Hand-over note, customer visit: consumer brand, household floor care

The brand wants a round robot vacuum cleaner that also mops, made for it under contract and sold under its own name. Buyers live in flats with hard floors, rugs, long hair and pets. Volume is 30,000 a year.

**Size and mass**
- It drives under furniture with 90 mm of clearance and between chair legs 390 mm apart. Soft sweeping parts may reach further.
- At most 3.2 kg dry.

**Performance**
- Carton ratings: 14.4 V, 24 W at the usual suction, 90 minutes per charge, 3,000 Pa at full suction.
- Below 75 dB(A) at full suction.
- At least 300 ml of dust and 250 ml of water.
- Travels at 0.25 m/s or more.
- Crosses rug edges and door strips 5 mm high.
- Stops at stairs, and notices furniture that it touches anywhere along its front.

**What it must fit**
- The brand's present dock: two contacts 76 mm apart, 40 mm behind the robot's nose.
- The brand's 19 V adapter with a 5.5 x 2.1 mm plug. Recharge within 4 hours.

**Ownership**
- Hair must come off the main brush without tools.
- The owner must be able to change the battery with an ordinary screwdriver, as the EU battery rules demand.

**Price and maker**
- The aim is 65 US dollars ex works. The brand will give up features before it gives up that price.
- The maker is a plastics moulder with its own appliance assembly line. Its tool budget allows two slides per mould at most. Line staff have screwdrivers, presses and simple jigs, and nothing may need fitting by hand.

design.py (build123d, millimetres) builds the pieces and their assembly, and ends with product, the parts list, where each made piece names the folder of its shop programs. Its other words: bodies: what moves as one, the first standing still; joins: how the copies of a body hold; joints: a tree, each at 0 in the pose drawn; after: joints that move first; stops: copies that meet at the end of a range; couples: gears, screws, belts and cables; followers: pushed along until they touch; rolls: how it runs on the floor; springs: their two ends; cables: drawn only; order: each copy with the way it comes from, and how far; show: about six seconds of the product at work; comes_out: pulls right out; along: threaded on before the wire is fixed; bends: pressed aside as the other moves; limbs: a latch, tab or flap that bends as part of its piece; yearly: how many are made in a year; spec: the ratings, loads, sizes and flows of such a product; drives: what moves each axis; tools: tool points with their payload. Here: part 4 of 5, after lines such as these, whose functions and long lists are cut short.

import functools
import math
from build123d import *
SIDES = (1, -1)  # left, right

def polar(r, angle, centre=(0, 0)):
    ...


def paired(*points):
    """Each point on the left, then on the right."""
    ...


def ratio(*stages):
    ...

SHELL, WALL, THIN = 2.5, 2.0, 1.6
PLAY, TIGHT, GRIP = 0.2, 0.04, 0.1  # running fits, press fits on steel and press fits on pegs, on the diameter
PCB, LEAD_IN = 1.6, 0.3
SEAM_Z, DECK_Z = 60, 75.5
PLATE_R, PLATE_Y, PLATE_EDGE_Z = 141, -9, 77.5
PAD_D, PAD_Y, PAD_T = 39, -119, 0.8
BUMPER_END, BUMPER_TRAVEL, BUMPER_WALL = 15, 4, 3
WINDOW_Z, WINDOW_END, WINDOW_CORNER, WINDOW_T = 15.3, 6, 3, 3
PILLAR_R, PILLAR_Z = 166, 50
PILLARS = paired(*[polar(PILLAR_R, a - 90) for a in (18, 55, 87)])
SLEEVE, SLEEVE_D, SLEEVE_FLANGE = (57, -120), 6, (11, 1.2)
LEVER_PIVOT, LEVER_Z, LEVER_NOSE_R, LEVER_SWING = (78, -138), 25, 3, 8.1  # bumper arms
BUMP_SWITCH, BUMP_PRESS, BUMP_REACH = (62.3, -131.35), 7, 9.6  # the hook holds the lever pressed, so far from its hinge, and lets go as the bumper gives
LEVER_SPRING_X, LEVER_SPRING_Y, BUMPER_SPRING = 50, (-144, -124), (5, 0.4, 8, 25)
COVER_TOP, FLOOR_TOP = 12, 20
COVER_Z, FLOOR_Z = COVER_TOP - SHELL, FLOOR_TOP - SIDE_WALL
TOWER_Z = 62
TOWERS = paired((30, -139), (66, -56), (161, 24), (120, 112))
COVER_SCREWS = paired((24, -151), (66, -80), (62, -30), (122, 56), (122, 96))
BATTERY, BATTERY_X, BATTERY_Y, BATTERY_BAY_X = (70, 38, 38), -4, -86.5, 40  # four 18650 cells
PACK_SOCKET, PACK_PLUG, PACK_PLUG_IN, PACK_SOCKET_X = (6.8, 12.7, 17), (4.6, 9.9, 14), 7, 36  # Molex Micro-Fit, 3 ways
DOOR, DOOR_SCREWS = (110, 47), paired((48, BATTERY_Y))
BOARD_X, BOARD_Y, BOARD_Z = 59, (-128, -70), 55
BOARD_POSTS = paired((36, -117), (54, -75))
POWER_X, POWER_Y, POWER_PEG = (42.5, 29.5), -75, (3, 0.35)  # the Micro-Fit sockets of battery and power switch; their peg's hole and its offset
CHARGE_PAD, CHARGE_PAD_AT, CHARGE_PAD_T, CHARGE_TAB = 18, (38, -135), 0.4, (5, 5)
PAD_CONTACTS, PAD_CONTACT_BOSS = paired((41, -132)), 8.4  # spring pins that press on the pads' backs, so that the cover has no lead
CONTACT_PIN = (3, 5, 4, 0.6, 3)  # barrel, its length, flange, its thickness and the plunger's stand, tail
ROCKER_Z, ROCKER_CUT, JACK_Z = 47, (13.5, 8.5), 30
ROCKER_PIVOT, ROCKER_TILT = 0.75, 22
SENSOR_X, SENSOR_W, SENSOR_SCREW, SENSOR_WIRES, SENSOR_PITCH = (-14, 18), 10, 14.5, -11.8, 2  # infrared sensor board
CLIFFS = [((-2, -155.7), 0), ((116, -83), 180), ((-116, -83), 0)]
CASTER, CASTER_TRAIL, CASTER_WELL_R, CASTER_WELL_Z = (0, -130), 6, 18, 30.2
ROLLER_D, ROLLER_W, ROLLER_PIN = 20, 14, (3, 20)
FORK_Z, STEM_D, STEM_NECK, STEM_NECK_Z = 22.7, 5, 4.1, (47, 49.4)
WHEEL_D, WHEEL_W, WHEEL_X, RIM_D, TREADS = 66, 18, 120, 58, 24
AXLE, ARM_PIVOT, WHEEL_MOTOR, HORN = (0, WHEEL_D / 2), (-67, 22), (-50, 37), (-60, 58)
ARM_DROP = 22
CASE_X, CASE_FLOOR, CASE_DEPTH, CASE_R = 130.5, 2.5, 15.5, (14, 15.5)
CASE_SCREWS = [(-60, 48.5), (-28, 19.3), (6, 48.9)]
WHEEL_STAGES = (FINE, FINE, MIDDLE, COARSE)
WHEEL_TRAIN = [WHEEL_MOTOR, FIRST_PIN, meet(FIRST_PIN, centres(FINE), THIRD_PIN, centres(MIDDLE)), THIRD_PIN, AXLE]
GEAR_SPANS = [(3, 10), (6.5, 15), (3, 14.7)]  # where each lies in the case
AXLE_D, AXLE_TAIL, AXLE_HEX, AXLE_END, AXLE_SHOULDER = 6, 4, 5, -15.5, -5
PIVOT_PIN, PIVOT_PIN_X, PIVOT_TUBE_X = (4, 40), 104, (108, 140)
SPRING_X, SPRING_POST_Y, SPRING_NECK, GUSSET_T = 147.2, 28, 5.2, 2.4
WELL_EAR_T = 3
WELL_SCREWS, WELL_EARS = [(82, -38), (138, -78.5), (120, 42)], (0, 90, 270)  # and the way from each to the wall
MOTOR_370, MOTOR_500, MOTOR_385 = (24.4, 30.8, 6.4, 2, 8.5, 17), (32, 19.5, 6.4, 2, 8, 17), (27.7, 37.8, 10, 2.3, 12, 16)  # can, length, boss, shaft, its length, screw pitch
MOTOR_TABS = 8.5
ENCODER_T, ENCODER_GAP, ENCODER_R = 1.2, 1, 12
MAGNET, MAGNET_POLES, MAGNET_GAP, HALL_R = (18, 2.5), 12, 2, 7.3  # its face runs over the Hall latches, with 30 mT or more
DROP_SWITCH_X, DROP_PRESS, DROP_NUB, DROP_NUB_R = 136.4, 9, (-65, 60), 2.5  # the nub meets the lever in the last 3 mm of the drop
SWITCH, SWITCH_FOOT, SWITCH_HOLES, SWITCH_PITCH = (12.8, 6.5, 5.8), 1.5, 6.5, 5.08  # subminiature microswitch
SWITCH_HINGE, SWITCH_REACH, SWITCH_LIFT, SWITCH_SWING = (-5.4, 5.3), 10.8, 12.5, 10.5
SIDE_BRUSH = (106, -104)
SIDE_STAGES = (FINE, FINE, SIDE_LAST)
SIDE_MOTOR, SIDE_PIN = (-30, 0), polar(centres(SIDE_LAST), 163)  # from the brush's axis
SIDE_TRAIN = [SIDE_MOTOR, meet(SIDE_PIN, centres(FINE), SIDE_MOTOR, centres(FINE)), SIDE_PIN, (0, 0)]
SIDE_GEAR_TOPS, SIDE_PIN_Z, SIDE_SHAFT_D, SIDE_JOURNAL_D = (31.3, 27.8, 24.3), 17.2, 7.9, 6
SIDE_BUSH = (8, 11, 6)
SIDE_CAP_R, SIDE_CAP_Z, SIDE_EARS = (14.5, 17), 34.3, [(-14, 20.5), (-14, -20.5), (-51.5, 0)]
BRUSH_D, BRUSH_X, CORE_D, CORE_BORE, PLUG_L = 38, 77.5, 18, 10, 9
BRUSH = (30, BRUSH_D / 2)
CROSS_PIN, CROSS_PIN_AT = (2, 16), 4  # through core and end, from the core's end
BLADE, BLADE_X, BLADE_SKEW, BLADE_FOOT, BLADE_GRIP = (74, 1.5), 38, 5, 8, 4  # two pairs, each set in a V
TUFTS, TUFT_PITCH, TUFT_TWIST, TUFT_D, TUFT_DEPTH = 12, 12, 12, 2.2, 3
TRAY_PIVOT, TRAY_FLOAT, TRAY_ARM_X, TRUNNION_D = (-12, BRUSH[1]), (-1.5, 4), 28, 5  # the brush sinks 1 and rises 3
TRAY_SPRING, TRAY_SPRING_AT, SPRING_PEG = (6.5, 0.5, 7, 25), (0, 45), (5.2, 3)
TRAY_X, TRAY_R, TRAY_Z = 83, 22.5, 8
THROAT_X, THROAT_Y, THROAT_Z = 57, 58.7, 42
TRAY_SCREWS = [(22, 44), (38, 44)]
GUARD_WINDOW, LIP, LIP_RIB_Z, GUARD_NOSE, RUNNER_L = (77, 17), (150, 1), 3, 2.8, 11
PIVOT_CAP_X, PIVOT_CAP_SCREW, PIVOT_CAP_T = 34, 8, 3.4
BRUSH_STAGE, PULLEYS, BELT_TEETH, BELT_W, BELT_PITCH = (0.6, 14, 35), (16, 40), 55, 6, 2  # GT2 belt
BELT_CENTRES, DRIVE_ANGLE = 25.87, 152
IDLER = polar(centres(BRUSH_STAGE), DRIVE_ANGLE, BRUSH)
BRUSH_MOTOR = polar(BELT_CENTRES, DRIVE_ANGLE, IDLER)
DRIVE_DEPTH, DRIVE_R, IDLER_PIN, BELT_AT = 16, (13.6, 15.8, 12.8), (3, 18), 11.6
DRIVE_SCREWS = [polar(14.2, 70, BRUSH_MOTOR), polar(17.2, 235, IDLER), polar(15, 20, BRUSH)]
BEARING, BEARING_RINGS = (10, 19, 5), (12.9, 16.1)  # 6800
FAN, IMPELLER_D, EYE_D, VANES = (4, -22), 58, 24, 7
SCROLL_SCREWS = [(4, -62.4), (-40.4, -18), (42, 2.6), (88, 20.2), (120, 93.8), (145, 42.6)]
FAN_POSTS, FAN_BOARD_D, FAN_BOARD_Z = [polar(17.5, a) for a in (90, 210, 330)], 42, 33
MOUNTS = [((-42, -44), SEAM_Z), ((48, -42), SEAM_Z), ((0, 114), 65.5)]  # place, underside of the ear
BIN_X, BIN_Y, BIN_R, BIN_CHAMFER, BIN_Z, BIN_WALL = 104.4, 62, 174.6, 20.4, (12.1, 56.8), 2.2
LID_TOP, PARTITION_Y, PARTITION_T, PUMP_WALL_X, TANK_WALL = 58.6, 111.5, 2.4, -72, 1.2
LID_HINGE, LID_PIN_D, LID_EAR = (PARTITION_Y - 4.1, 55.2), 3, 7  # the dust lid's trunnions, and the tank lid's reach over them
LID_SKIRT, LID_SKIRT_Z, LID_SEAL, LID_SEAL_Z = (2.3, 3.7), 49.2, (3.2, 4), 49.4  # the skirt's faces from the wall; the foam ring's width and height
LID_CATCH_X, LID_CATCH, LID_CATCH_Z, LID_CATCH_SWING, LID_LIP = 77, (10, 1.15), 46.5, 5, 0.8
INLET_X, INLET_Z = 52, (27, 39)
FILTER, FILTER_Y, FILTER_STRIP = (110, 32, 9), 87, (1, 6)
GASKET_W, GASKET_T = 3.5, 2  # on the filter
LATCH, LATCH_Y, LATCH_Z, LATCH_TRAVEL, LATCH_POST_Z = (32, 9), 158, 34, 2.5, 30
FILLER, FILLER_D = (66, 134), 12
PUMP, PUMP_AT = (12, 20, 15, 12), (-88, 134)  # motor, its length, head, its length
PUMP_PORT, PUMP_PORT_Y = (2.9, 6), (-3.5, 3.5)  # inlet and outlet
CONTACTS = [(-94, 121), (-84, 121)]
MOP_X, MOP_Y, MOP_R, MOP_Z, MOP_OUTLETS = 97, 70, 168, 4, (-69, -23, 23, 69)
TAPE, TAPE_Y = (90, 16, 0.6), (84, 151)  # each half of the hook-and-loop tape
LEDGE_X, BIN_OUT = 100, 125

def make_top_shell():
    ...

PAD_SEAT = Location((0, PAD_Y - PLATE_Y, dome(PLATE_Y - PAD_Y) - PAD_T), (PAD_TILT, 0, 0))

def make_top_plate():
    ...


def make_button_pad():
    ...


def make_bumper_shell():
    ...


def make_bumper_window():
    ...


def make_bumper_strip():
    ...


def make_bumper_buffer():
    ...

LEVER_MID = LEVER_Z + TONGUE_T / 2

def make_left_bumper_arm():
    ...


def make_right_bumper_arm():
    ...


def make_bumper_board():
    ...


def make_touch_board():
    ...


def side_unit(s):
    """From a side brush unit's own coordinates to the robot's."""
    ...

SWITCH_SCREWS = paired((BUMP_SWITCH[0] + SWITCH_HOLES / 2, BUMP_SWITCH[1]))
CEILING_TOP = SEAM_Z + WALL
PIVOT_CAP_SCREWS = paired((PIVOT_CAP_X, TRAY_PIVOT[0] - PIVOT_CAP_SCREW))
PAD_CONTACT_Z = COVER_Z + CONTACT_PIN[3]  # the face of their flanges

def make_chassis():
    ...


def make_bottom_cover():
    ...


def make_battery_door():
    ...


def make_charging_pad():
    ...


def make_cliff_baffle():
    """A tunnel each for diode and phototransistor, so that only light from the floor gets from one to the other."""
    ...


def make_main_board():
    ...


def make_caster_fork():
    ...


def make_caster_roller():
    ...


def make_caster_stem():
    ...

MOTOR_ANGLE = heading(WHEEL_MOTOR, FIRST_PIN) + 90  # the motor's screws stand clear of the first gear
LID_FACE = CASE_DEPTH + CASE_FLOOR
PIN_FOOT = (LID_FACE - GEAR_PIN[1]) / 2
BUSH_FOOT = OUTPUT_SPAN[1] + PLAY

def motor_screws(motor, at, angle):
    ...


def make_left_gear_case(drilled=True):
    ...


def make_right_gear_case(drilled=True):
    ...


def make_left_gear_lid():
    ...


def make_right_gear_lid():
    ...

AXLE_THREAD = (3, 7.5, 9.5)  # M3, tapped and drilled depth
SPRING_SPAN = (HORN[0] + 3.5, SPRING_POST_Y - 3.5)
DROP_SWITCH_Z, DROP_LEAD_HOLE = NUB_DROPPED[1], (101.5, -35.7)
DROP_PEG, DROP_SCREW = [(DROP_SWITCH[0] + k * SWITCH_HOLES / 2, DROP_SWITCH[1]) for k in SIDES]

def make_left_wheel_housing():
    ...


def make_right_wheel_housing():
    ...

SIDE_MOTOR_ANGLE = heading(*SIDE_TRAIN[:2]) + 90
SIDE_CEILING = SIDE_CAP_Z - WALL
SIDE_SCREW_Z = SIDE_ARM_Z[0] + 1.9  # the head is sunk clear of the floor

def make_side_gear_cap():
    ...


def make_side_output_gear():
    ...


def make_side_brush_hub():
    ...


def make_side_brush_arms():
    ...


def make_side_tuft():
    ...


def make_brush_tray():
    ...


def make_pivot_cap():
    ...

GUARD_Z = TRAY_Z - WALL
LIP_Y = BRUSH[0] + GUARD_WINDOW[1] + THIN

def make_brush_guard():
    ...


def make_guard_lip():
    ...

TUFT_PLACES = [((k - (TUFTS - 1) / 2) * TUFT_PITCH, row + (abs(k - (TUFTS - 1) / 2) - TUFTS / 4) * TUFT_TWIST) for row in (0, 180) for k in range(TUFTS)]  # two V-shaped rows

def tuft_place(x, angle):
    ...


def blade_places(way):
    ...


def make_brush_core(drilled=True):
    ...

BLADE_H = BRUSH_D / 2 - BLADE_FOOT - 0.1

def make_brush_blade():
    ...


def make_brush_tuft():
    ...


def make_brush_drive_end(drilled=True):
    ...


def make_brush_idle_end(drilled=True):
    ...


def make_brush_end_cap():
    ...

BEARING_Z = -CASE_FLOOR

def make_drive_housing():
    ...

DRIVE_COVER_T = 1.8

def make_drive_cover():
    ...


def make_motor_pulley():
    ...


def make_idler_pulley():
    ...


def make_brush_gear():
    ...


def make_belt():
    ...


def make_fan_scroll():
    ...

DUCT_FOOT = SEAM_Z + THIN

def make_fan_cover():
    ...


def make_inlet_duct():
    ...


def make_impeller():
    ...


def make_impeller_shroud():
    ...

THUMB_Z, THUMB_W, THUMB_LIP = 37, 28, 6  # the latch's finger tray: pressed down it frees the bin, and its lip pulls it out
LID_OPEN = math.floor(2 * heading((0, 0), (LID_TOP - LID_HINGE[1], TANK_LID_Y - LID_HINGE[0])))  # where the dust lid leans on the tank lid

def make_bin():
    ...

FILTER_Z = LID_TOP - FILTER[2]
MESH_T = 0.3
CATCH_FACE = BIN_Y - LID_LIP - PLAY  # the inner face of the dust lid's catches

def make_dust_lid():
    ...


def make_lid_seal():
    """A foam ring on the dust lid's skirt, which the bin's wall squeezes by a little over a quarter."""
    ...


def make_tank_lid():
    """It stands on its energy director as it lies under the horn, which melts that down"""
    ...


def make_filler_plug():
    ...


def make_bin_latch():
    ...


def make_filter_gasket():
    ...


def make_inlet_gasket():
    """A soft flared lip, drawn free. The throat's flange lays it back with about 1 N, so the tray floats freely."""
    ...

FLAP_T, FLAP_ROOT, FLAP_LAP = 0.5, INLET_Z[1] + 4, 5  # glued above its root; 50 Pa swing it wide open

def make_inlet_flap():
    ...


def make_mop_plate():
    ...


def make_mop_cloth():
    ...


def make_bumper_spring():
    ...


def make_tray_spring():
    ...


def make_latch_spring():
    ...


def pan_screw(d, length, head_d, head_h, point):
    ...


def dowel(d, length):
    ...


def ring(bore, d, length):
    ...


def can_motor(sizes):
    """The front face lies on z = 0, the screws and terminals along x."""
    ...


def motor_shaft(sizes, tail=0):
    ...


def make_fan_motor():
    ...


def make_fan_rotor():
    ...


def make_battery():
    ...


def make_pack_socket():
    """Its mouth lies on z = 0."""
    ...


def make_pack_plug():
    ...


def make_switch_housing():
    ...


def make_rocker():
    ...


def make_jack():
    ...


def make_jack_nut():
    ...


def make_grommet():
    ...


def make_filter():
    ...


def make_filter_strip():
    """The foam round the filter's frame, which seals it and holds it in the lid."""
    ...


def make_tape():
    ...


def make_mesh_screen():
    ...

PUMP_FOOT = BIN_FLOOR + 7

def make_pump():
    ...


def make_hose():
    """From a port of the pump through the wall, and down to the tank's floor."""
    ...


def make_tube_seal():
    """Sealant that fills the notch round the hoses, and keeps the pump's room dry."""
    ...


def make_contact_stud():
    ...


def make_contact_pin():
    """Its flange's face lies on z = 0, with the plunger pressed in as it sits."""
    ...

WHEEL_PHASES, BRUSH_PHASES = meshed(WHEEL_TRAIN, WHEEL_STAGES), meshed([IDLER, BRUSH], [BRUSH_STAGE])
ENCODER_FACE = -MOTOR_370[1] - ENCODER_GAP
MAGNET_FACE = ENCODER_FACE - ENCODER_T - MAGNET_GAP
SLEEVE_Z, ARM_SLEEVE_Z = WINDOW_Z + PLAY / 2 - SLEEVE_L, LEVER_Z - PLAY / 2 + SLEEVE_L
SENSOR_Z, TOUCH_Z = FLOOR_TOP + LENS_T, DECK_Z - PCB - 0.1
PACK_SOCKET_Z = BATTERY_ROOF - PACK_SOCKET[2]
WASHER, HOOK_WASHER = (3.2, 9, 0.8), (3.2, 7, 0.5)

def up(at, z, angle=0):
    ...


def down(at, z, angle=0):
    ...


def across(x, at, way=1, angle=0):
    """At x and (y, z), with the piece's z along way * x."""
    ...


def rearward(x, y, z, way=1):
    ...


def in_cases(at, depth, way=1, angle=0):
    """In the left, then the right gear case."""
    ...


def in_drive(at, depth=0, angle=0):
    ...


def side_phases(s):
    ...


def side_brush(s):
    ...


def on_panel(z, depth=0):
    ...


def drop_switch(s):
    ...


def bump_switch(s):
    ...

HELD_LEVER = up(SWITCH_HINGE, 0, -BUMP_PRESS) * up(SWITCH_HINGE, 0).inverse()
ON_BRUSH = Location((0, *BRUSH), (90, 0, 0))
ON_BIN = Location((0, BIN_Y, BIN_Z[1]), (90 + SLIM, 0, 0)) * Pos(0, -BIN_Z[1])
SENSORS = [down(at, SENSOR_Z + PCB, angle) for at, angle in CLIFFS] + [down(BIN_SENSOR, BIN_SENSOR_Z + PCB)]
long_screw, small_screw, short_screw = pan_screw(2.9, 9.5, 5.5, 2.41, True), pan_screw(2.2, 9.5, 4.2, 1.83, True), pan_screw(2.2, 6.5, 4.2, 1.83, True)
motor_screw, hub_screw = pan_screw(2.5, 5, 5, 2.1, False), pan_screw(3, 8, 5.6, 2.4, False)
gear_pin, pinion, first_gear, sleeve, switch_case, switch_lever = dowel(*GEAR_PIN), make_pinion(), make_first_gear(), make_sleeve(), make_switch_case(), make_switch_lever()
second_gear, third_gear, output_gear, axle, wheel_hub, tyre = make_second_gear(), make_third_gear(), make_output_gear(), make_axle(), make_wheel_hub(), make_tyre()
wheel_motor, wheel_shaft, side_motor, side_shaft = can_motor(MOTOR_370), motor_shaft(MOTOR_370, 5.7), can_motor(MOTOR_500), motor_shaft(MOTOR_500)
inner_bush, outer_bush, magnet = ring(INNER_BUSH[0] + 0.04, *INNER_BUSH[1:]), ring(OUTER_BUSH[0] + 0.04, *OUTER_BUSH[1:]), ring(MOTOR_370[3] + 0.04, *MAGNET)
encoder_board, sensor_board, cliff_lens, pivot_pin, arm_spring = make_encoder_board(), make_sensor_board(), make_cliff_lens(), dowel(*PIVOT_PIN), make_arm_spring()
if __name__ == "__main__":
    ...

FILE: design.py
    side_cap, side_gear, side_hub, side_arms, side_tuft = make_side_gear_cap(), make_side_output_gear(), make_side_brush_hub(), make_side_brush_arms(), make_side_tuft()
    blade, tuft, pivot_cap, grommet, washer = make_brush_blade(), make_brush_tuft(), make_pivot_cap(), make_grommet(), ring(*WASHER)
    bumper_spring, charging_pad, stud, contact = make_bumper_spring(), make_charging_pad(), make_contact_stud(), make_contact_pin()
    cliff_baffle, switch_screw, hose, tape = make_cliff_baffle(), pan_screw(1.8, 10, 3.4, 1.49, True), make_hose(), make_tape()
    assembly = Compound(children=[
        Location() * make_chassis(),  # Chassis-1
        Location() * make_bottom_cover(),  # Bottom cover-1
        *[down(at, FLOOR_Z - WALL) * long_screw for at in COVER_SCREWS],  # Cover screw
        Location() * make_battery_door(),  # Battery door-1
        *[down(at, FLOOR_Z - WALL) * long_screw for at in DOOR_SCREWS],  # Door screw
        up((BATTERY_X, BATTERY_Y), COVER_TOP) * make_battery(),  # Battery-1
        up((PACK_SOCKET_X, BATTERY_Y), PACK_SOCKET_Z) * make_pack_socket(),  # Pack socket-1
        up((PACK_SOCKET_X, BATTERY_Y), PACK_SOCKET_Z) * make_pack_plug(),  # Pack plug-1
        *[up(at, COVER_Z - CHARGE_PAD_T) * charging_pad for at in paired(CHARGE_PAD_AT)],  # Charging pad
        Location() * make_top_shell(),  # Top shell-1
        *[down(at, TOWER_Z - WALL) * long_screw for at in TOWERS],  # Shell screw
        up((0, PLATE_Y), 0) * make_top_plate(),  # Top plate-1
        up((0, PLATE_Y), 0) * PAD_SEAT * make_button_pad(),  # Button pad-1
        up((0, PAD_Y), TOUCH_Z) * make_touch_board(),  # Touch board-1
        up((0, 0), BOARD_Z) * make_main_board(),  # Main board-1
        *[up(at, BOARD_Z + PCB) * long_screw for at in BOARD_POSTS],  # Board screw
        *[up(at, 0, angle) * cliff_lens for at, angle in CLIFFS],  # Cliff lens
        *[up(at, 0, angle) * cliff_baffle for at, angle in CLIFFS],  # Cliff baffle
        *[place * sensor_board for place in SENSORS],  # Sensor board

        *[place * down((SENSOR_SCREW, 0), 0) * small_screw for place in SENSORS[:3]],  # Cliff screw
        SENSORS[3] * down((SENSOR_SCREW, 0), 0) * short_screw,  # Bin sensor screw-1
        on_panel(ROCKER_Z) * make_switch_housing(),  # Power switch-1
        on_panel(ROCKER_Z) * make_rocker(),  # Rocker-1
        on_panel(JACK_Z) * make_jack(),  # Charging jack-1
        on_panel(JACK_Z, THIN + 4.24) * make_jack_nut(),  # Jack nut-1
        *[place * contact for place in [up(at, SEAM_Z) for at in CONTACTS] + [up(at, PAD_CONTACT_Z) for at in PAD_CONTACTS]],  # Spring contact
        Location() * make_bumper_shell(),  # Bumper shell-1
        Location() * make_bumper_window(),  # Bumper window-1
        Location() * make_bumper_strip(),  # Bumper strip-1
        Location() * make_bumper_buffer(),  # Bumper buffer-1
        up((0, 0), PILLAR_Z) * make_bumper_board(),  # Bumper board-1
        *[down(at, PILLAR_Z - 1.6) * long_screw for at in PILLARS],  # Bumper screw
        *[place * sleeve for place in [up(at, SLEEVE_Z) for at in paired(SLEEVE)] + [down(at, ARM_SLEEVE_Z) for at in paired(LEVER_PIVOT)]],  # Sleeve
        *[place * long_screw for place in [down(at, SLEEVE_Z) for at in paired(SLEEVE)] + [up(at, ARM_SLEEVE_Z) for at in paired(LEVER_PIVOT)]],  # Sleeve screw
        Location() * make_left_bumper_arm(),  # Left bumper arm-1
        Location() * make_right_bumper_arm(),  # Right bumper arm-1
        *[rearward(s * LEVER_SPRING_X, LEVER_SPRING_Y[0], LEVER_MID) * bumper_spring for s in SIDES],  # Bumper spring
        *[bump_switch(s) * switch_case for s in SIDES],  # Bump switch
        *[bump_switch(s) * HELD_LEVER * switch_lever for s in SIDES],  # Bump switch lever
        *[place * switch_screw for place in [up(at, LEVER_MID + SWITCH[2] / 2) for at in SWITCH_SCREWS] + [down(at, DROP_SWITCH_Z - SWITCH[2] / 2) for at in paired(DROP_SCREW)]],  # Switch screw
        up(CASTER, 0) * make_caster_stem(),  # Caster stem-1
        up(CASTER, 0) * make_caster_fork(),  # Caster fork-1
        across(0, (CASTER[1] + CASTER_TRAIL, ROLLER_D / 2)) * make_caster_roller(),  # Caster roller-1
        across(-ROLLER_PIN[1] / 2, (CASTER[1] + CASTER_TRAIL, ROLLER_D / 2)) * dowel(*ROLLER_PIN),  # Roller pin-1
        across(CASE_X, (0, 0)) * make_left_gear_case(),  # Left gear case-1
        across(-CASE_X, (0, 0)) * make_right_gear_case(),  # Right gear case-1
        across(CASE_X, (0, 0)) * make_left_gear_lid(),  # Left gear lid-1
        across(-CASE_X, (0, 0)) * make_right_gear_lid(),  # Right gear lid-1
        *[place * small_screw for at in CASE_SCREWS for place in in_cases(at, LID_FACE)],  # Lid screw
        *[place * wheel_motor for place in in_cases(WHEEL_MOTOR, 0, 1, MOTOR_ANGLE)],  # Wheel motor
        *[place * wheel_shaft for place in in_cases(WHEEL_MOTOR, 0)],  # Wheel motor shaft
        *[place * motor_screw for at in motor_screws(MOTOR_370, WHEEL_MOTOR, MOTOR_ANGLE) for place in in_cases(at, CASE_FLOOR)],  # Wheel motor screw
        *[place * encoder_board for place in in_cases(WHEEL_MOTOR, ENCODER_FACE, -1, MOTOR_ANGLE + 90)],  # Encoder board
        *[place * magnet for place in in_cases(WHEEL_MOTOR, MAGNET_FACE, -1)],  # Encoder magnet
        *[place * pinion for place in in_cases(WHEEL_MOTOR, CASE_FLOOR + PLAY, 1, WHEEL_PHASES[0]) + [side_unit(s) * down(SIDE_MOTOR, SIDE_CEILING - 0.5, side_phases(s)[0]) for s in SIDES]],  # Pinion
        *[place * first_gear for place in in_cases(WHEEL_TRAIN[1], GEAR_SPANS[0][0], 1, WHEEL_PHASES[1]) + [side_unit(s) * down(SIDE_TRAIN[k], SIDE_GEAR_TOPS[k - 1], side_phases(s)[k]) for k in (1, 2) for s in SIDES]],  # First gear
        *[place * second_gear for place in in_cases(WHEEL_TRAIN[2], GEAR_SPANS[1][0], 1, WHEEL_PHASES[2])],  # Second gear
        *[place * third_gear for place in in_cases(WHEEL_TRAIN[3], GEAR_SPANS[2][1], -1, WHEEL_PHASES[3])],  # Third gear
        *[place * output_gear for place in in_cases(AXLE, 0)],  # Output gear
        *[place * gear_pin for at in WHEEL_TRAIN[1:4] for place in in_cases(at, PIN_FOOT)],  # Gear pin
        *[place * axle for place in in_cases(AXLE, 0)],  # Axle
        *[place * inner_bush for place in in_cases(AXLE, CASE_FLOOR, -1)],  # Inner bush
        *[place * outer_bush for place in in_cases(AXLE, BUSH_FOOT)],  # Outer bush
        *[place * wheel_hub for place in in_cases(AXLE, 0)],  # Wheel hub
        *[place * tyre for place in in_cases(AXLE, 0)],  # Tyre
        *[place * hub_screw for place in in_cases(AXLE, AXLE_END - WALL, -1)],  # Hub screw
        *[place * pivot_pin for place in in_cases(ARM_PIVOT, PIVOT_PIN_X - CASE_X)],  # Pivot pin
        *[rearward(s * SPRING_X, SPRING_SPAN[0], HORN[1]) * arm_spring for s in SIDES],  # Arm spring
        *[up(at, HORN[1] + 1) * ring(*HOOK_WASHER) for at in paired((SPRING_X, SPRING_POST_Y))],  # Spring washer
        *[up(at, HORN[1] + 1 + HOOK_WASHER[2]) * long_screw for at in paired((SPRING_X, SPRING_POST_Y))],  # Spring screw
        Location() * make_left_wheel_housing(),  # Left wheel housing-1
        Location() * make_right_wheel_housing(),  # Right wheel housing-1
        *[up(at, FLOOR_TOP + WELL_EAR_T) * long_screw for at in paired(*WELL_SCREWS)],  # Housing screw
        *[drop_switch(s) * switch_case for s in SIDES],  # Drop switch
        *[drop_switch(s) * switch_lever for s in SIDES],  # Drop switch lever
        *[side_unit(s) * side_cap for s in SIDES],  # Side gear cap
        *[side_unit(s) * up(at, FLOOR_TOP + WALL) * long_screw for at in SIDE_EARS for s in SIDES],  # Cap screw
        *[side_unit(s) * down(SIDE_MOTOR, SIDE_CAP_Z, SIDE_MOTOR_ANGLE) * side_motor for s in SIDES],  # Side motor
        *[side_unit(s) * down(SIDE_MOTOR, SIDE_CAP_Z) * side_shaft for s in SIDES],  # Side motor shaft
        *[side_unit(s) * down(at, SIDE_CEILING) * motor_screw for at in motor_screws(MOTOR_500, SIDE_MOTOR, SIDE_MOTOR_ANGLE) for s in SIDES],  # Side motor screw
        *[side_unit(s) * up(at, SIDE_PIN_Z) * gear_pin for at in SIDE_TRAIN[1:3] for s in SIDES],  # Side gear pin
        *[down(at, FLOOR_TOP) * ring(*SIDE_BUSH) for at in paired(SIDE_BRUSH)],  # Side bush
        *[side_brush(s) * side_gear for s in SIDES],  # Side output gear
        *[side_brush(s) * side_hub for s in SIDES],  # Side brush hub
        *[side_brush(s) * side_arms for s in SIDES],  # Side brush arms
        *[side_brush(s) * Rot(0, 0, angle) * side_tuft for angle in (0, 120, 240) for s in SIDES],  # Side tuft
        *[side_brush(s) * down((0, 0), SIDE_SCREW_Z) * small_screw for s in SIDES],  # Side brush screw
        Location() * make_brush_tray(),  # Brush tray-1
        *[up(at, FLOOR_TOP) * pivot_cap for at in paired((PIVOT_CAP_X, TRAY_PIVOT[0]))],  # Pivot cap
        *[up(at, FLOOR_TOP + PIVOT_CAP_T) * long_screw for at in PIVOT_CAP_SCREWS],  # Pivot cap screw
        across(-TRAY_X, (0, 0)) * make_drive_housing(),  # Drive housing-1
        *[in_drive(at, CASE_FLOOR) * small_screw for at in TRAY_SCREWS],  # Tray screw
        across(-TRAY_X, (0, 0)) * make_drive_cover(),  # Drive cover-1
        *[in_drive(at, DRIVE_DEPTH + DRIVE_COVER_T) * small_screw for at in DRIVE_SCREWS],  # Drive cover screw
        in_drive(BRUSH_MOTOR, 0, DRIVE_ANGLE + 90) * can_motor(MOTOR_385),  # Brush motor-1
        in_drive(BRUSH_MOTOR) * motor_shaft(MOTOR_385),  # Brush motor shaft-1
        *[in_drive(at, CASE_FLOOR) * motor_screw for at in motor_screws(MOTOR_385, BRUSH_MOTOR, DRIVE_ANGLE + 90)],  # Brush motor screw
        in_drive(BRUSH_MOTOR) * make_motor_pulley(),  # Motor pulley-1
        in_drive(IDLER, 0, DRIVE_ANGLE) * make_belt(),  # Belt-1
        in_drive(IDLER) * dowel(*IDLER_PIN),  # Idler pin-1
        in_drive(IDLER, 0, BRUSH_PHASES[0]) * make_idler_pulley(),  # Idler pulley-1
        in_drive(BRUSH) * make_brush_gear(),  # Brush gear-1
        in_drive(BRUSH, BEARING_Z) * ring(BEARING[0], BEARING_RINGS[0], BEARING[2]),  # Bearing inner ring-1
        in_drive(BRUSH, BEARING_Z) * ring(BEARING_RINGS[0] + 0.1, *BEARING[1:]),  # Bearing outer ring-1
        ON_BRUSH * make_brush_core(),  # Brush core-1
        *[ON_BRUSH * place * rearward(0, way * BLADE[1] / 2, way * (BLADE_FOOT + BLADE_H / 2), -way) * blade for way in SIDES for place in blade_places(way)],  # Brush blade
        *[ON_BRUSH * tuft_place(*place) * tuft for place in TUFT_PLACES],  # Brush tuft
        across(-BRUSH_X, BRUSH, -1) * make_brush_drive_end(),  # Brush drive end-1
        across(BRUSH_X, BRUSH) * make_brush_idle_end(),  # Brush idle end-1
        *[up((s * (BRUSH_X - CROSS_PIN_AT), BRUSH[0]), BRUSH[1] - CROSS_PIN[1] / 2) * dowel(*CROSS_PIN) for s in SIDES],  # Cross pin
        across(0, (0, 0)) * make_brush_end_cap(),  # Brush end cap-1
        Location() * make_brush_guard(),  # Brush guard-1
        rearward(0, LIP_Y + LIP[1], GUARD_Z / 2 + 0.2, -1) * make_guard_lip(),  # Guard lip-1
        up(TRAY_SPRING_AT, THROAT_Z) * make_tray_spring(),  # Tray spring-1
        Location() * make_fan_scroll(),  # Fan scroll-1
        Location() * make_fan_cover(),  # Fan cover-1
        *[up(at, DUCT_FOOT) * short_screw for at in SCROLL_SCREWS],  # Scroll screw
        Location() * make_inlet_duct(),  # Inlet duct-1
        up(FAN, 0) * make_fan_motor(),  # Fan motor-1
        up(FAN, 0) * make_fan_rotor(),  # Fan rotor-1
        *[up(FAN, 0) * down(at, FAN_BOARD_Z - PCB) * short_screw for at in FAN_POSTS],  # Fan motor screw
        up(FAN, 0) * make_impeller(),  # Impeller-1
        up(FAN, 0) * make_impeller_shroud(),  # Impeller shroud-1
        *[up(at, z) * grommet for at, z in MOUNTS],  # Fan mount
        *[up(at, z + 3) * washer for at, z in MOUNTS],  # Mount washer
        *[up(at, z + 3 + WASHER[2]) * short_screw for at, z in MOUNTS],  # Mount screw
        up((0, 0), SEAM_Z - GASKET_T) * make_filter_gasket(),  # Filter gasket-1
        Location() * make_bin(),  # Bin-1
        Location() * make_dust_lid(),  # Dust lid-1
        up((0, 0), LID_SEAL_Z) * make_lid_seal(),  # Lid seal-1
        Location() * make_tank_lid(),  # Tank lid-1
        up((0, FILTER_Y), FILTER_Z) * make_filter(),  # Filter-1
        up((0, FILTER_Y), FILTER_Z) * make_filter_strip(),  # Filter strip-1
        up((0, FILTER_Y), FILTER_Z - MESH_T) * make_mesh_screen(),  # Mesh screen-1
        ON_BIN * make_inlet_gasket(),  # Inlet gasket-1
        ON_BIN * Pos(0, 0, -BIN_WALL - FLAP_T) * make_inlet_flap(),  # Inlet flap-1
        Location() * make_bin_latch(),  # Bin latch-1
        up((0, LATCH_Y), LATCH_POST_Z) * make_latch_spring(),  # Latch spring-1
        up(FILLER, LID_TOP) * make_filler_plug(),  # Filler plug-1
        up(PUMP_AT, 0) * make_pump(),  # Water pump-1
        *[up((0, PUMP_AT[1] + y), 0) * hose for y in PUMP_PORT_Y],  # Water hose
        Location() * make_tube_seal(),  # Tube seal-1
        *[up(at, LID_TOP) * stud for at in CONTACTS],  # Contact stud
        Location() * make_mop_plate(),  # Mop plate-1
        *[up((0, y), MOP_Z + TAPE[2]) * tape for y in TAPE_Y],  # Hook tape
        *[up((0, y), MOP_Z) * tape for y in TAPE_Y],  # Loop tape
        Location() * make_mop_cloth(),  # Mop cloth-1
    ])


# The product

GLOSS, MATTE, INNER, GEAR = "#0b0b0c plastic", "#1c1c1e plastic", "#262628 plastic", "white plastic"
X, Y, Z = [1, 0, 0], [0, 1, 0], [0, 0, 1]
ABOVE, BELOW, FRONT, REAR = Z, [0, 0, -1], [0, -1, 0], Y
NAMES = {1: "left", -1: "right"}


def made(material, finish, *names, **more):
    return {name: {"folder": name.lower().replace(" ", "_"), "material": material, "finish": finish, **more} for name in names}


def bought(what, *names, **more):
    return {name: {"bought": what, **more} for name in names}


def motor(name, what, sizes, grams):
    holes = [{"male": False, "d": 2.5, "pitch": 0.45, "from": [*at, 0], "to": [*at, -5]} for at in motor_screws(sizes, (0, 0), 0)]
    return bought(what, name, material="steel", finish="zinc steel", grams=grams, threads=holes) | bought(what, name + " shaft", material="steel", finish="steel")


def copies(name, count):
    return [f"{name}-{k + 1}" for k in range(count)]


def of_side(s, name, count=1, skip=0):
    """The copies of a paired piece on one side: odd numbers are on the left."""
    return [f"{name}-{2 * (k + skip) + (1 if s > 0 else 2)}" for k in range(count)]


def one(s, name, skip=0):
    return of_side(s, name, 1, skip)[0]


def handed(s, name):
    return f"{NAMES[s].title()} {name}-1"


def hinge(name, on, at, axis, **more):
    return {"name": name, "type": "hinge", "on": on, "moves": name, "at": [round(v, 3) for v in at], "axis": axis, **more}


def put(names, way=None, travel=40, **more):
    return {"put": [names] if isinstance(names, str) else names, **({"from": way, "travel": travel} if way else {}), **more}


def group(name, *steps):
    return {"group": name, "steps": list(steps)}


def both(function):
    return [item for s in SIDES for item in function(s, NAMES[s])]


def gear_train(joints, wheels, pinions, stages):
    """From the motor to the output: each shaft follows the next."""
    return [{"follows": a, "drive": b, "ratio": -ratio(stage), "between": [pinion, wheel]} for a, b, pinion, wheel, stage in zip(joints, joints[1:], pinions, wheels, stages)]


def wheel_shafts(side):
    return [f"{side} {name}" for name in ("wheel rotor", "first gear", "second gear", "third gear", "wheel")]


def side_shafts(side):
    return [f"{side} {name}" for name in ("side rotor", "first side gear", "second side gear", "side brush")]


def side_bodies(s, side):
    arm = [handed(s, "gear case"), handed(s, "gear lid"), *of_side(s, "Lid screw", 3), *of_side(s, "Wheel motor screw", 2), *of_side(s, "Gear pin", 3), *[one(s, n) for n in ("Wheel motor", "Encoder board", "Inner bush", "Outer bush")]]
    wheel = [("Wheel motor shaft", "Pinion", "Encoder magnet"), ("First gear",), ("Second gear",), ("Third gear",), ("Output gear", "Axle", "Wheel hub", "Tyre", "Hub screw")]
    brush = [[one(s, "Side motor shaft"), one(s, "Pinion", 1)], [one(s, "First gear", 1)], [one(s, "First gear", 2)], [*[one(s, n) for n in ("Side output gear", "Side brush hub", "Side brush arms", "Side brush screw")], *of_side(s, "Side tuft", 3)]]
    return [(f"{side} arm", arm), *zip(wheel_shafts(side), [[one(s, n) for n in names] for names in wheel]), *zip(side_shafts(side), brush),
            (f"{side} drop lever", [one(s, "Drop switch lever")]), (f"{side} bumper arm", [handed(s, "bumper arm")]), (f"{side} bump lever", [one(s, "Bump switch lever")])]


def side_joints(s, side):
    return [hinge(f"{side} arm", "frame", (s * WHEEL_X, *ARM_PIVOT), [-1, 0, 0], range=[0, ARM_DROP], lifted=True),
            *[hinge(name, f"{side} arm", (s * (CASE_X + 6), *at), X) for name, at in zip(wheel_shafts(side), WHEEL_TRAIN)],
            *[hinge(name, "frame", (side_unit(s) * up(at, SIDE_GEAR_TOPS[2])).position, [0, 0, -s]) for name, at in zip(side_shafts(side), SIDE_TRAIN)],
            hinge(f"{side} drop lever", "frame", (drop_switch(s) * up(SWITCH_HINGE, 0)).position, [0, 0, -s], range=[0, SWITCH_SWING]),
            hinge(f"{side} bumper arm", "frame", (s * LEVER_PIVOT[0], LEVER_PIVOT[1], LEVER_MID), [0, 0, -s], range=[0, LEVER_SWING + 1]),
            hinge(f"{side} bump lever", "frame", (bump_switch(s) * up(SWITCH_HINGE, 0)).position, [0, 0, s], range=[-BUMP_PRESS, SWITCH_SWING - BUMP_PRESS])]


def side_couples(s, side):
    gears = [one(s, n) for n in ("Pinion", "First gear", "Second gear", "Third gear", "Output gear")]
    small = [one(s, "Pinion", 1), one(s, "First gear", 1), one(s, "First gear", 2), one(s, "Side output gear")]
    return gear_train(wheel_shafts(side), gears[1:], gears, WHEEL_STAGES) + gear_train(side_shafts(side), small[1:], small, SIDE_STAGES)


def joined(how, *pairs):
    """A name without a number is the only copy."""
    return [[name if name[-1].isdigit() else f"{name}-1" for name in pair] + [how] for pair in pairs]


def side_joins(s, side):
    own = functools.partial(one, s)
    return [
        *joined("press", (own("Pinion"), own("Wheel motor shaft")), (own("Pinion", 1), own("Side motor shaft")), (own("Output gear"), own("Axle")), (own("Cross pin"), "Brush core")),  # on knurls
        *joined("press", (own("Inner bush"), handed(s, "gear case")), (own("Outer bush"), handed(s, "gear lid")), (own("Side bush"), "Chassis")),  # each between a shoulder and a gear's hub
        *joined("overmould", (own("Tyre"), own("Wheel hub")), (own("Side brush arms"), own("Side brush hub"))),
        *joined("solder", (own("Encoder board"), own("Wheel motor"))),
        *joined("glue", (own("Encoder magnet"), own("Wheel motor shaft")), (own("Charging pad"), "Bottom cover"),
                (own("Spring contact"), "Chassis"), (own("Spring contact", 1), "Chassis"), (own("Contact stud"), "Tank lid"), (own("Brush blade"), "Brush core"), (own("Brush blade", 1), "Brush core"), (own("Hook tape"), "Mop plate")),
        *joined("overmould", *[(own("Side brush arms"), tuft) for tuft in of_side(s, "Side tuft", 3)]),
        *joined("sew", (own("Loop tape"), "Mop cloth")),
        *joined("press", (own("Water hose"), "Water pump")),
    ]


def side_order(s, side):
    out, inward = [s, 0, 0], [-s, 0, 0]
    return [
        put([one(s, "Bump switch"), one(s, "Bump switch lever")], ABOVE, 50), put(one(s, "Switch screw"), ABOVE, 55), put(one(s, "Side bush"), ABOVE, 60), put(one(s, "Side output gear"), ABOVE, 65), put(of_side(s, "Side gear pin", 2), ABOVE, 50),
        put(one(s, "First gear", 2), ABOVE, 50), put(one(s, "First gear", 1), ABOVE, 50),
        group(f"{side} side drive", put(one(s, "Side gear cap")), put([one(s, "Side motor"), one(s, "Side motor shaft")], ABOVE), put(of_side(s, "Side motor screw", 2), BELOW), put(one(s, "Pinion", 1), BELOW)),
        put(f"@{side} side drive", ABOVE, 55), put(of_side(s, "Cap screw", 3), ABOVE, 60),
        group(f"{side} axle", put(one(s, "Axle")), put(one(s, "Output gear"), out)),
        group(f"{side} lid", put(handed(s, "gear lid")), put(one(s, "Outer bush"), inward)),
        group(f"{side} wheel", put(one(s, "Wheel hub")), put(one(s, "Tyre"), in_place="poured")),  # injected round the hub
        group(f"{side} wheel module", put(handed(s, "gear case")), put(one(s, "Inner bush"), out), put(of_side(s, "Gear pin", 3), out), put([one(s, "Wheel motor"), one(s, "Wheel motor shaft")], inward),
              put(of_side(s, "Wheel motor screw", 2), out), put(one(s, "Pinion"), out), put(one(s, "First gear"), out), put(one(s, "Second gear"), out), put(f"@{side} axle", out), put(one(s, "Third gear"), out),
              put(f"@{side} lid", out), put(of_side(s, "Lid screw", 3), out), put(one(s, "Encoder board"), inward), put(one(s, "Encoder magnet"), inward), put(f"@{side} wheel", inward), put(one(s, "Hub screw"), inward), put(one(s, "Pivot pin"), out, 50)),
        put(f"@{side} wheel module", ABOVE, 75), put(one(s, "Arm spring"), ABOVE), put(one(s, "Spring washer"), ABOVE), put(one(s, "Spring screw"), ABOVE),
        group(f"{side} housing", put(handed(s, "wheel housing")), put([one(s, "Drop switch"), one(s, "Drop switch lever")], BELOW, 45), put(one(s, "Switch screw", 1), BELOW, 50)),
        put(f"@{side} housing", ABOVE, 55), put(of_side(s, "Housing screw", 3), ABOVE, 65),
        put(handed(s, "bumper arm"), ABOVE, 50), put(one(s, "Sleeve", 1), ABOVE, 50), put(one(s, "Sleeve screw", 1), ABOVE, 55), put(one(s, "Bumper spring"), ABOVE, 50),
        group(f"{side} side brush", put([one(s, "Side brush hub"), *of_side(s, "Side tuft", 3)]), put(one(s, "Side brush arms"), in_place="poured")),  # injected round hub and tufts
    ]


# Main board's sockets. Two leads share a plug only if they have the same pin-out, so that a swap does no harm
SERIES = {"Micro-Fit": (3, 2.2), "XH": (2.5, 7), "XA": (2.5, 7.6), "PH": (2, 6), "ZH": (1.5, 4.5), "PicoBlade": (1.25, 4.2)}  # pitch, height of the mouth; Molex and JST, for 8.5, 3, 3, 2, 1 and 1 A
SOCKETS = {  # place, turn, series, ways
    "battery": ((POWER_X[0], POWER_Y), 0, "Micro-Fit", 3), "power switch": ((POWER_X[1], POWER_Y), 0, "Micro-Fit", 2),  # lying at the board's rear edge
    "jack": ((-37.5, -74.5), 0, "XA", 2), "main brush": ((-28.5, -74.5), 0, "XH", 2), "pump": ((-20, -74.5), 0, "PicoBlade", 2), "bin sensor": ((-10.5, -74.5), 0, "PH", 4), "fan": ((14, -74.5), 0, "XH", 4),
    "bumper": ((21, -124), 0, "PH", 8), "nose cliff": ((-16, -124), 0, "PH", 4), "charging pads": ((-26, -124), 0, "XA", 2), "touch": ((1, -74.5), 0, "PH", 4),
    **{f"{NAMES[s]} {name}": ((s * x, y), *socket) for s in SIDES for name, x, y, *socket in (
        ("wheel", 55, -87.5, 90, "PH", 6), ("drop switch", 55, -99.5, 90, "ZH", 2), ("side brush", 55, -107.5, 90, "PH", 2), ("cliff", 55, -116.7, 90, "PH", 4), ("bump switch", 46, -124, 0, "ZH", 2))},
}
POWER_BEND, LOOM_Z, LOOP_Z = BOARD_Y[1] + 14, 70.5, 68
COLOURS = ("red", "brown", "blue", "grey", "green", "orange", "yellow", "black")


def cable(d, finish, start, *points, on="frame", to="frame"):
    """Straight runs joined by bends of over three diameters; the start lies on one body, the rest on another."""
    path = [Vector(p) for p in (start, *points)]
    ways = [(b - a).normalized() for a, b in zip(path, path[1:])]
    through = [(on, path[0], ways[0])]
    for corner, come, go in zip(path[1:], ways, ways[1:]):
        lead = 3.1 * d * math.tan(math.radians(come.get_angle(go) / 2))
        through += [(to, corner - come * lead, come), (to, corner + go * lead, go)]
    through.append((to, path[-1], ways[-1]))
    kept = [item for item, before in zip(through, [None, *through]) if not before or item is through[-1] or (item[1] - before[1]).length > 1]
    return {"d": d, "finish": finish, "through": [[body, [round(v, 2) for v in at], [round(v, 3) for v in way]] for body, at, way in kept]}


def pins(count, pitch=2):
    return [(k - (count - 1) / 2) * pitch for k in range(count)]


def lead(socket, d, terminals, *points, first=0, flat=1, on="frame"):
    """One core from each terminal, along the loom under the deck, into its way of the socket. Through the first flat points they keep the terminals' spacing."""
    at, turn, series, ways = SOCKETS[socket]
    pitch, mouth = SERIES[series][0], BOARD_Z + PCB + SERIES[series][1]
    middle = sum(map(Vector, terminals), Vector()) / len(terminals)
    cores = []
    for way, (terminal, lane) in enumerate(zip(terminals, pins(len(terminals), d)), first):
        pin = polar(pins(ways, pitch)[way], turn, at)
        end = [(pin[0], POWER_BEND, mouth), (pin[0], BOARD_Y[1], mouth)] if series == "Micro-Fit" else [(*pin, LOOM_Z), (*pin, mouth)]
        run = [Vector(p) + (Vector(terminal) - middle if k < flat else Vector(lane, lane, 0)) for k, p in enumerate(points)]
        cores.append(cable(d, COLOURS[way if way < ways - 1 else -1] + " rubber", terminal, *run, *end, on=on))
    return cores


def spot(place, *point):
    return tuple((place * Pos(*point)).position)


def lands(k):
    return [spot(SENSORS[k], SENSOR_WIRES, y, 0) for y in pins(4, SENSOR_PITCH)]


def tabs(place, sizes):
    return [spot(place, k * MOTOR_TABS, 0, -sizes[1] - 3.5) for k in SIDES]


def side_cables(s, side):
    encoder = in_cases(WHEEL_MOTOR, ENCODER_FACE, -1, MOTOR_ANGLE + 90)[s < 0]
    plug = [spot(encoder, ENCODER_R + 1.5, y, ENCODER_T + 6) for y in reversed(pins(6))]  # from pin 1
    _, plug_y, plug_z = spot(encoder, ENCODER_R + 1.5, 0, 0)
    drop, bump = ([spot(place, x, -SWITCH_FOOT - 3.5, 0) for x in (0, -SWITCH_PITCH)] for place in (drop_switch(s), bump_switch(s)))  # NO in the middle, COM at the hinge's end
    bump_tails, bump_riser = (spot(bump_switch(s), -SWITCH_PITCH / 2, y, 0)[:2] for y in (-SWITCH_FOOT - 3.5, 9))
    cliff = spot(SENSORS[1 + (s < 0)], SENSOR_WIRES, 0, 0)
    tail, contact = (*PAD_CONTACTS[s < 0], PAD_CONTACT_Z + CONTACT_PIN[1] + CONTACT_PIN[4]), CONTACTS[s < 0]
    hole = (s * DROP_LEAD_HOLE[0], DROP_LEAD_HOLE[1])
    return [*lead(f"{side} wheel", 0.9, plug, (s * 74, plug_y, plug_z), (s * 74, plug_y - 3, LOOM_Z), on=f"{side} arm"),
            *lead(f"{side} drop switch", 0.9, drop, (s * (DROP_SWITCH_X + SWITCH_PITCH / 2), -33.8, DROP_SWITCH_Z), (s * 114, hole[1] + 1, DROP_SWITCH_Z - 2.5), (*hole, DROP_SWITCH_Z - 2.5), (*hole, LOOM_Z)),
            *lead(f"{side} side brush", 1.2, tabs(side_unit(s) * down(SIDE_MOTOR, SIDE_CAP_Z, SIDE_MOTOR_ANGLE), MOTOR_500)[::s], spot(side_unit(s), *SIDE_MOTOR, LOOM_Z)),  # poled the other way on the right, so that both sweep inward
            *lead(f"{side} cliff", 0.9, lands(1 + (s < 0)), (*cliff[:2], 44), (s * 104, -84, 44), (s * 90, -84, LOOM_Z), (s * 70, -116.5, LOOM_Z)),
            *lead(f"{side} bump switch", 0.9, bump, (*bump_tails, LEVER_MID + 9), (*bump_riser, LEVER_MID + 9), (*bump_riser, LOOM_Z), flat=3),
            *lead("charging pads", 1.4, [tail], (*tail[:2], LOOM_Z), *([(30, -130, LOOM_Z), (-15, -130, LOOM_Z)] if s > 0 else []), first=s > 0),
            *lead("pump", 0.9, [(*contact, CEILING_TOP + 5)], (contact[0], 110, CEILING_TOP + 5), (-102 - s, 100, LOOM_Z - 2), (-83 - s, 10, LOOM_Z), first=s < 0),
            cable(1, "red rubber" if s > 0 else "black rubber", (PUMP_AT[0] - 3 * s, PUMP_AT[1] - 7.5, PUMP_FOOT + 12.2), (*contact, PUMP_FOOT + 12.2), (*contact, LID_TOP - 4), on="bin", to="bin")]


NOSE_WIRES, BIN_WIRES = [spot(SENSORS[k], SENSOR_WIRES, 0, 0)[:2] for k in (0, 3)]
BUMPER_PLUG = (SOCKETS["bumper"][0][0], -151.6, PILLAR_Z + PCB + 2.4)
BUMPER_LOOP = [(17 - 9 * (k // 2), -142, z) for k, z in enumerate((BUMPER_PLUG[2], 37, 37, 61, 61, 37, 37, 61))]  # 160 mm: the bumper is plugged in before it slides on
TOUCH_LOOP = [(x, y, LOOP_Z) for x, y in ((0, -105), (-30, -105), (-30, -95), (30, -95), (30, -85), (8, -85))]  # 170 mm: the top shell is plugged in while it stands on edge
RPM = 6  # degrees a second

product = {
    "name": "Round robot vacuum and mop",
    "yearly": 30000,
    "pieces": {
        **made("ABS", GLOSS, "Top shell", "Bumper shell", "Bumper strip", "Chassis", "Bin", "Tank lid", "Dust lid"),
        **made("ABS", MATTE, "Top plate", "Bottom cover", "Battery door"),
        **made("PC", "#050506 plastic", "Bumper window", "Button pad", "Cliff lens"),
        **made("ABS", INNER, "Left wheel housing", "Right wheel housing", "Wheel hub", "Brush tray", "Brush guard", "Brush core", "Drive housing", "Drive cover", "Fan scroll", "Fan cover", "Inlet duct", "Mop plate", "Bin latch", "Cliff baffle"),
        **made("PA6-GF30", INNER, "Left gear case", "Right gear case", "Left gear lid", "Right gear lid", "Impeller", "Impeller shroud"),
        **made("acetal (POM)", GEAR, "Pinion", "First gear", "Second gear", "Third gear", "Output gear", "Side output gear", "Motor pulley", "Idler pulley", "Brush gear", "Pivot cap"),
        **made("acetal (POM)", INNER, "Sleeve", "Left bumper arm", "Right bumper arm", "Caster fork", "Side brush hub", "Brush drive end", "Brush idle end"),

        **made("PA6", INNER, "Side gear cap", "Brush end cap"),  # bearings for acetal journals
        **made("PA6", GEAR, "Caster roller"),
        **made("TPE", "black rubber", "Tyre", "Side brush arms", "Bumper buffer"),
        **made("silicone", "grey rubber", "Filler plug"),
        **made("TPE", "grey rubber", "Inlet gasket", flexible=True),
        **made("rubber", "grey rubber", "Brush blade", "Guard lip", "Inlet flap"),
        **made("foam", "black foam", "Filter gasket", "Lid seal"),
        **made("felt", "grey felt", "Mop cloth"),
        **made("cold-heading steel C10C", "zinc steel", "Caster stem"),
        **made("cold-heading steel C10C", "blackened steel", "Axle", threads=[{"male": False, "d": AXLE_THREAD[0], "pitch": 0.5, "from": [0, 0, AXLE_END], "to": [0, 0, AXLE_END + AXLE_THREAD[1]]}]),
        **made("brass C260", "nickel", "Charging pad"),
        **made("spring steel", "steel", "Arm spring", "Bumper spring", "Tray spring"),
        **made("stainless steel 304", "steel", "Latch spring"),
        **made("FR4", "green", "Main board", "Bumper board", "Touch board", "Sensor board", "Encoder board"),
        **bought("TAPPING 2.9x9.5", "Cover screw", "Door screw", "Shell screw", "Board screw", "Bumper screw", "Sleeve screw", "Spring screw", "Housing screw", "Cap screw", "Pivot cap screw"),
        **bought("TAPPING 2.2x9.5", "Lid screw", "Side brush screw", "Tray screw", "Drive cover screw", "Cliff screw"),
        **bought("TAPPING 2.2x6.5", "Bin sensor screw", "Scroll screw", "Fan motor screw", "Mount screw"),
        **bought("TAPPING 1.8x10", "Switch screw"),
        **bought("ISO7045 M2.5x5", "Wheel motor screw", "Side motor screw", "Brush motor screw"),  # with locking patch
        **bought("ISO7045 M3x8", "Hub screw"),  # with locking patch; the hexagon carries the torque
        **bought("ISO2338 2x16", "Gear pin", "Side gear pin"), **bought("ISO2338 4x40", "Pivot pin"), **bought("knurled steel pin 3 x 20", "Roller pin", material="steel", finish="zinc steel"), **bought("ISO2338 3x18", "Idler pin"),
        **bought("knurled steel pin 2 x 16", "Cross pin", material="steel", finish="zinc steel"), **bought("ISO7089 M3", "Spring washer"),
        **bought("large or penny washer ISO7093 M3, 9 x 0.8, zinc steel", "Mount washer", material="steel", finish="zinc steel"),
        **bought("sintered bronze bush 6 x 10 x 6", "Inner bush", material="bronze", finish="bronze"), **bought("sintered bronze bush 4 x 8 x 4", "Outer bush", material="bronze", finish="bronze"),
        **bought("sintered bronze bush 8 x 11 x 6", "Side bush", material="bronze", finish="bronze"),
        **bought("BEARING 6800", "Bearing inner ring", "Bearing outer ring"),
        **bought("JACK 5.5x2.1", "Charging jack"), **bought("ISO4035 M8x1", "Jack nut"),
        **motor("Wheel motor", "brushed can motor RK-370 with knurled shaft and rear shaft, 14.4 V, 5600 rpm", MOTOR_370, 52),
        **motor("Side motor", "brushed can motor RF-500 with knurled shaft, 14.4 V, 6200 rpm", MOTOR_500, 45),
        **motor("Brush motor", "brushed can motor RS-385 with knurled shaft, 14.4 V, 9500 rpm", MOTOR_385, 75),
        **bought("brushless outer-rotor fan motor with driver and knurled shaft, 14.4 V, 24 W, 22000 rpm", "Fan motor", material="steel", finish="green", grams=38),
        **bought("brushless outer-rotor fan motor with driver and knurled shaft, 14.4 V, 24 W, 22000 rpm", "Fan rotor", material="steel", finish="zinc steel", grams=22),
        **bought("miniature diaphragm water pump, 5 V, 0.5 W, 30 ml/min", "Water pump", material="plastic", finish="white plastic", grams=14),
        **bought("lithium-ion pack of four 18650 cells, 14.4 V, 2600 mAh, with protection board and thermistor", "Battery", material="plastic", finish="blue plastic", grams=200),
        **bought("keyed wire-to-wire socket, Molex Micro-Fit, 3 pins, 8.5 A", "Pack socket", material="nylon", finish="black plastic"),
        **bought("keyed plug, Molex Micro-Fit, 3 pins, 8.5 A", "Pack plug", material="nylon", finish="black plastic"),
        **bought("lever microswitch D2F, 12.8 x 6.5 x 5.8, 3 A", "Bump switch", "Drop switch", material="plastic", finish="black plastic", grams=0.5),
        **bought("lever microswitch D2F, 12.8 x 6.5 x 5.8, 3 A", "Bump switch lever", "Drop switch lever", material="stainless steel", finish="steel", grams=0.1),
        **bought("snap-in rocker switch KCD11, 1-pole, 6 A", "Power switch", "Rocker", material="plastic", finish="black plastic"),
        **bought(f"encoder disc magnet {MAGNET[0]} x 2 x {MAGNET[1]}, {MAGNET_POLES} poles on its face", "Encoder magnet", material="ferrite", finish="dark grey", grams=2.3),
        **bought(f"timing belt round-tooth {BELT_PITCH} mm, {BELT_W} wide, endless, {BELT_TEETH * BELT_PITCH} long, {BELT_TEETH} teeth", "Belt", material="rubber", finish="black rubber", flexible=True),
        **bought("rubber grommet 5 x 8 x 12", "Fan mount", material="rubber", finish="black rubber"),
        **bought("pleated HEPA filter 110 x 32 x 9 with foam edge", "Filter", material="paper", finish="white", grams=9),
        **bought("pleated HEPA filter 110 x 32 x 9 with foam edge", "Filter strip", material="foam", finish="black foam"),
        **bought("silicone hose 2.5 x 4, 55 long", "Water hose", material="silicone", finish="clear"),
        **bought("low-profile hook-and-loop tape 16 x 90", "Hook tape", "Loop tape", material="nylon", finish="black plastic", grams=0.4),
        **bought("nylon filter mesh, 100 micron", "Mesh screen", material="nylon", finish="white plastic", grams=0.5),
        **bought("nylon bristle tuft, 0.2 filament, 65 long", "Side tuft", material="nylon", finish="#c8c8c8 plastic", flexible=True),
        **bought("nylon bristle tuft with its wire staple, 0.15 filament, 13 long", "Brush tuft", material="nylon", finish="#c8c8c8 plastic", grams=0.08),
        **bought("two-part epoxy sealant", "Tube seal", material="epoxy", finish="clear"),
        **bought("spring-loaded contact pin 3 x 8, 2 A", "Spring contact", material="brass", finish="gold"),
        **bought("contact rivet 5 x 2.5, nickel-plated brass", "Contact stud", material="brass", finish="nickel"),
    },
    "bodies": {
        "frame": ["Chassis-1"],
        **dict(both(side_bodies)),
        "bumper": ["Bumper shell-1", "Bumper window-1", "Bumper strip-1", "Bumper buffer-1", "Bumper board-1", *copies("Bumper screw", 6)],
        "caster": ["Caster fork-1", "Roller pin-1"],
        "roller": ["Caster roller-1"],
        "tray": ["Brush tray-1", "Drive housing-1", "Drive cover-1", "Brush motor-1", "Belt-1", "Idler pin-1", "Bearing outer ring-1", "Brush end cap-1", "Brush guard-1", "Guard lip-1",
                 *copies("Tray screw", 2), *copies("Drive cover screw", 3), *copies("Brush motor screw", 2)],
        "main brush": ["Brush core-1", "Brush drive end-1", "Brush idle end-1", "Brush gear-1", "Bearing inner ring-1", *copies("Cross pin", 2), *copies("Brush blade", 4), *copies("Brush tuft", 2 * TUFTS)],
        "idler": ["Idler pulley-1"],
        "brush rotor": ["Brush motor shaft-1", "Motor pulley-1"],
        "fan": ["Fan rotor-1", "Impeller-1", "Impeller shroud-1"],
        "bin": ["Bin-1", "Tank lid-1", "Inlet gasket-1", "Inlet flap-1", "Latch spring-1", "Filler plug-1", "Water pump-1", "Tube seal-1", "Mop plate-1", "Mop cloth-1",
                *copies("Water hose", 2), *copies("Hook tape", 2), *copies("Loop tape", 2), *copies("Contact stud", 2)],
        "dust lid": ["Dust lid-1", "Lid seal-1", "Filter-1", "Filter strip-1", "Mesh screen-1"],
        "latch": ["Bin latch-1"],
        "power switch": ["Rocker-1"],
    },
    "joins": [
        *both(side_joins),
        *joined("press", ("Roller pin", "Caster fork"), ("Motor pulley", "Brush motor shaft"), ("Impeller", "Fan rotor")),  # on knurls
        *joined("press", ("Brush gear", "Bearing inner ring"), ("Filler plug", "Tank lid"), ("Filter strip", "Dust lid"), ("Water hose-2", "Bin")),
        *joined("press", ("Pack plug", "Pack socket")),  # held by its contacts and latch
        *joined("snap", ("Power switch", "Chassis"), ("Caster stem", "Chassis"), ("Brush guard", "Brush tray"), ("Mop plate", "Bin")),
        *joined("weld", ("Inlet duct", "Fan cover"), ("Impeller shroud", "Impeller")),  # ultrasonic, drawn without their energy ridges
        *joined("weld", ("Tank lid", "Bin")),  # ultrasonic, watertight
        *joined("weld", ("Mesh screen", "Dust lid")),  # a hot die melts the lid's bars into the weave
        *joined("glue", ("Top plate", "Top shell"), ("Button pad", "Top plate"), ("Bumper window", "Bumper shell"), ("Bumper buffer", "Bumper strip"), ("Guard lip", "Brush guard"), ("Bearing outer ring", "Drive housing"), ("Pack socket", "Chassis"),
                ("Filter gasket", "Fan cover"), ("Lid seal", "Dust lid"), ("Inlet gasket", "Bin"), ("Inlet flap", "Bin"), ("Water pump", "Bin"), ("Tube seal", "Bin")),
        *joined("press", *[(tuft, "Brush core") for tuft in copies("Brush tuft", 2 * TUFTS)]),  # each is doubled over a staple that bites into its blind hole
    ],
    "joints": [
        *both(side_joints),
        {"name": "bumper", "type": "slide", "on": "frame", "moves": "bumper", "at": [0, SLEEVE[1], WINDOW_Z], "axis": Y, "range": [0, BUMPER_TRAVEL]},
        hinge("caster", "frame", (*CASTER, FORK_Z + 4), Z),
        hinge("roller", "caster", (0, CASTER[1] + CASTER_TRAIL, ROLLER_D / 2), X),
        hinge("tray", "frame", (0, *TRAY_PIVOT), X, range=list(TRAY_FLOAT), holds_by="load", lifted=True),  # the brush rides on the floor
        hinge("main brush", "tray", (-TRAY_X, *BRUSH), X),
        hinge("idler", "tray", (-TRAY_X - 8, *IDLER), X),
        hinge("brush rotor", "tray", (-TRAY_X, *BRUSH_MOTOR), X),
        hinge("power switch", "frame", spot(on_panel(ROCKER_Z), 0, 0, ROCKER_PIVOT), Y, range=[0, ROCKER_TILT]),
        hinge("fan", "frame", (*FAN, FAN_BOARD_Z + 5), BELOW),
        {"name": "bin", "type": "slide", "on": "frame", "moves": "bin", "at": [0, PARTITION_Y, BIN_Z[0]], "axis": Y, "range": [0, BIN_OUT], "comes_out": True, "after": {"latch": LATCH_TRAVEL}},
        {"name": "latch", "type": "slide", "on": "bin", "moves": "latch", "at": [0, LATCH_Y, THUMB_Z], "axis": BELOW, "range": [0, LATCH_TRAVEL]},
        hinge("dust lid", "bin", (0, *LID_HINGE), [-1, 0, 0], range=[0, LID_OPEN], holds_by=["Dust lid-1", "Bin-1"], after={"latch": LATCH_TRAVEL, "bin": BIN_OUT, "left lid catch": LID_CATCH_SWING, "right lid catch": LID_CATCH_SWING}),
    ],
    "limbs": [
        {"name": "flap", "of": "Inlet flap-1", "box": [[-INLET_X - 3, INLET_Z[0] - 3, -1], [INLET_X + 3, FLAP_ROOT, 1]], "at": spot(ON_BIN, 0, FLAP_ROOT, -BIN_WALL - FLAP_T / 2), "axis": X, "range": [0, 60]},
        *both(lambda s, side: [{"name": f"{side} lid catch", "of": "Dust lid-1", "box": [[s * LID_CATCH_X - 6, BIN_Y - 3, LID_CATCH_Z - 5], [s * LID_CATCH_X + 6, BIN_Y, BIN_Z[1] - 0.1]],
                                "at": [s * LID_CATCH_X, CATCH_FACE - LID_CATCH[1] / 2, BIN_Z[1] - 0.1], "axis": [-1, 0, 0], "range": [0, LID_CATCH_SWING]}]),
    ],
    "stops": [
        *both(lambda s, side: [{"joint": f"{side} arm", "at": 0, "between": [handed(s, "gear case"), handed(s, "wheel housing")]}, {"joint": f"{side} arm", "at": ARM_DROP, "between": [handed(s, "gear case"), "Chassis-1"]}]),
        *[{"joint": "bumper", "at": at, "between": ["Bumper strip-1", "Sleeve-1"]} for at in (0, BUMPER_TRAVEL)],
        *[{"joint": "tray", "at": at, "between": ["Brush tray-1", "Chassis-1"]} for at in TRAY_FLOAT],
        {"joint": "bin", "at": 0, "between": ["Bin-1", "Chassis-1"]},
        {"joint": "latch", "at": 0, "between": ["Bin latch-1", "Tank lid-1"]}, {"joint": "latch", "at": LATCH_TRAVEL, "between": ["Bin latch-1", "Bin-1"]},
        {"joint": "dust lid", "at": 0, "between": ["Dust lid-1", "Bin-1"]}, {"joint": "dust lid", "at": LID_OPEN, "between": ["Dust lid-1", "Tank lid-1"]},
    ],
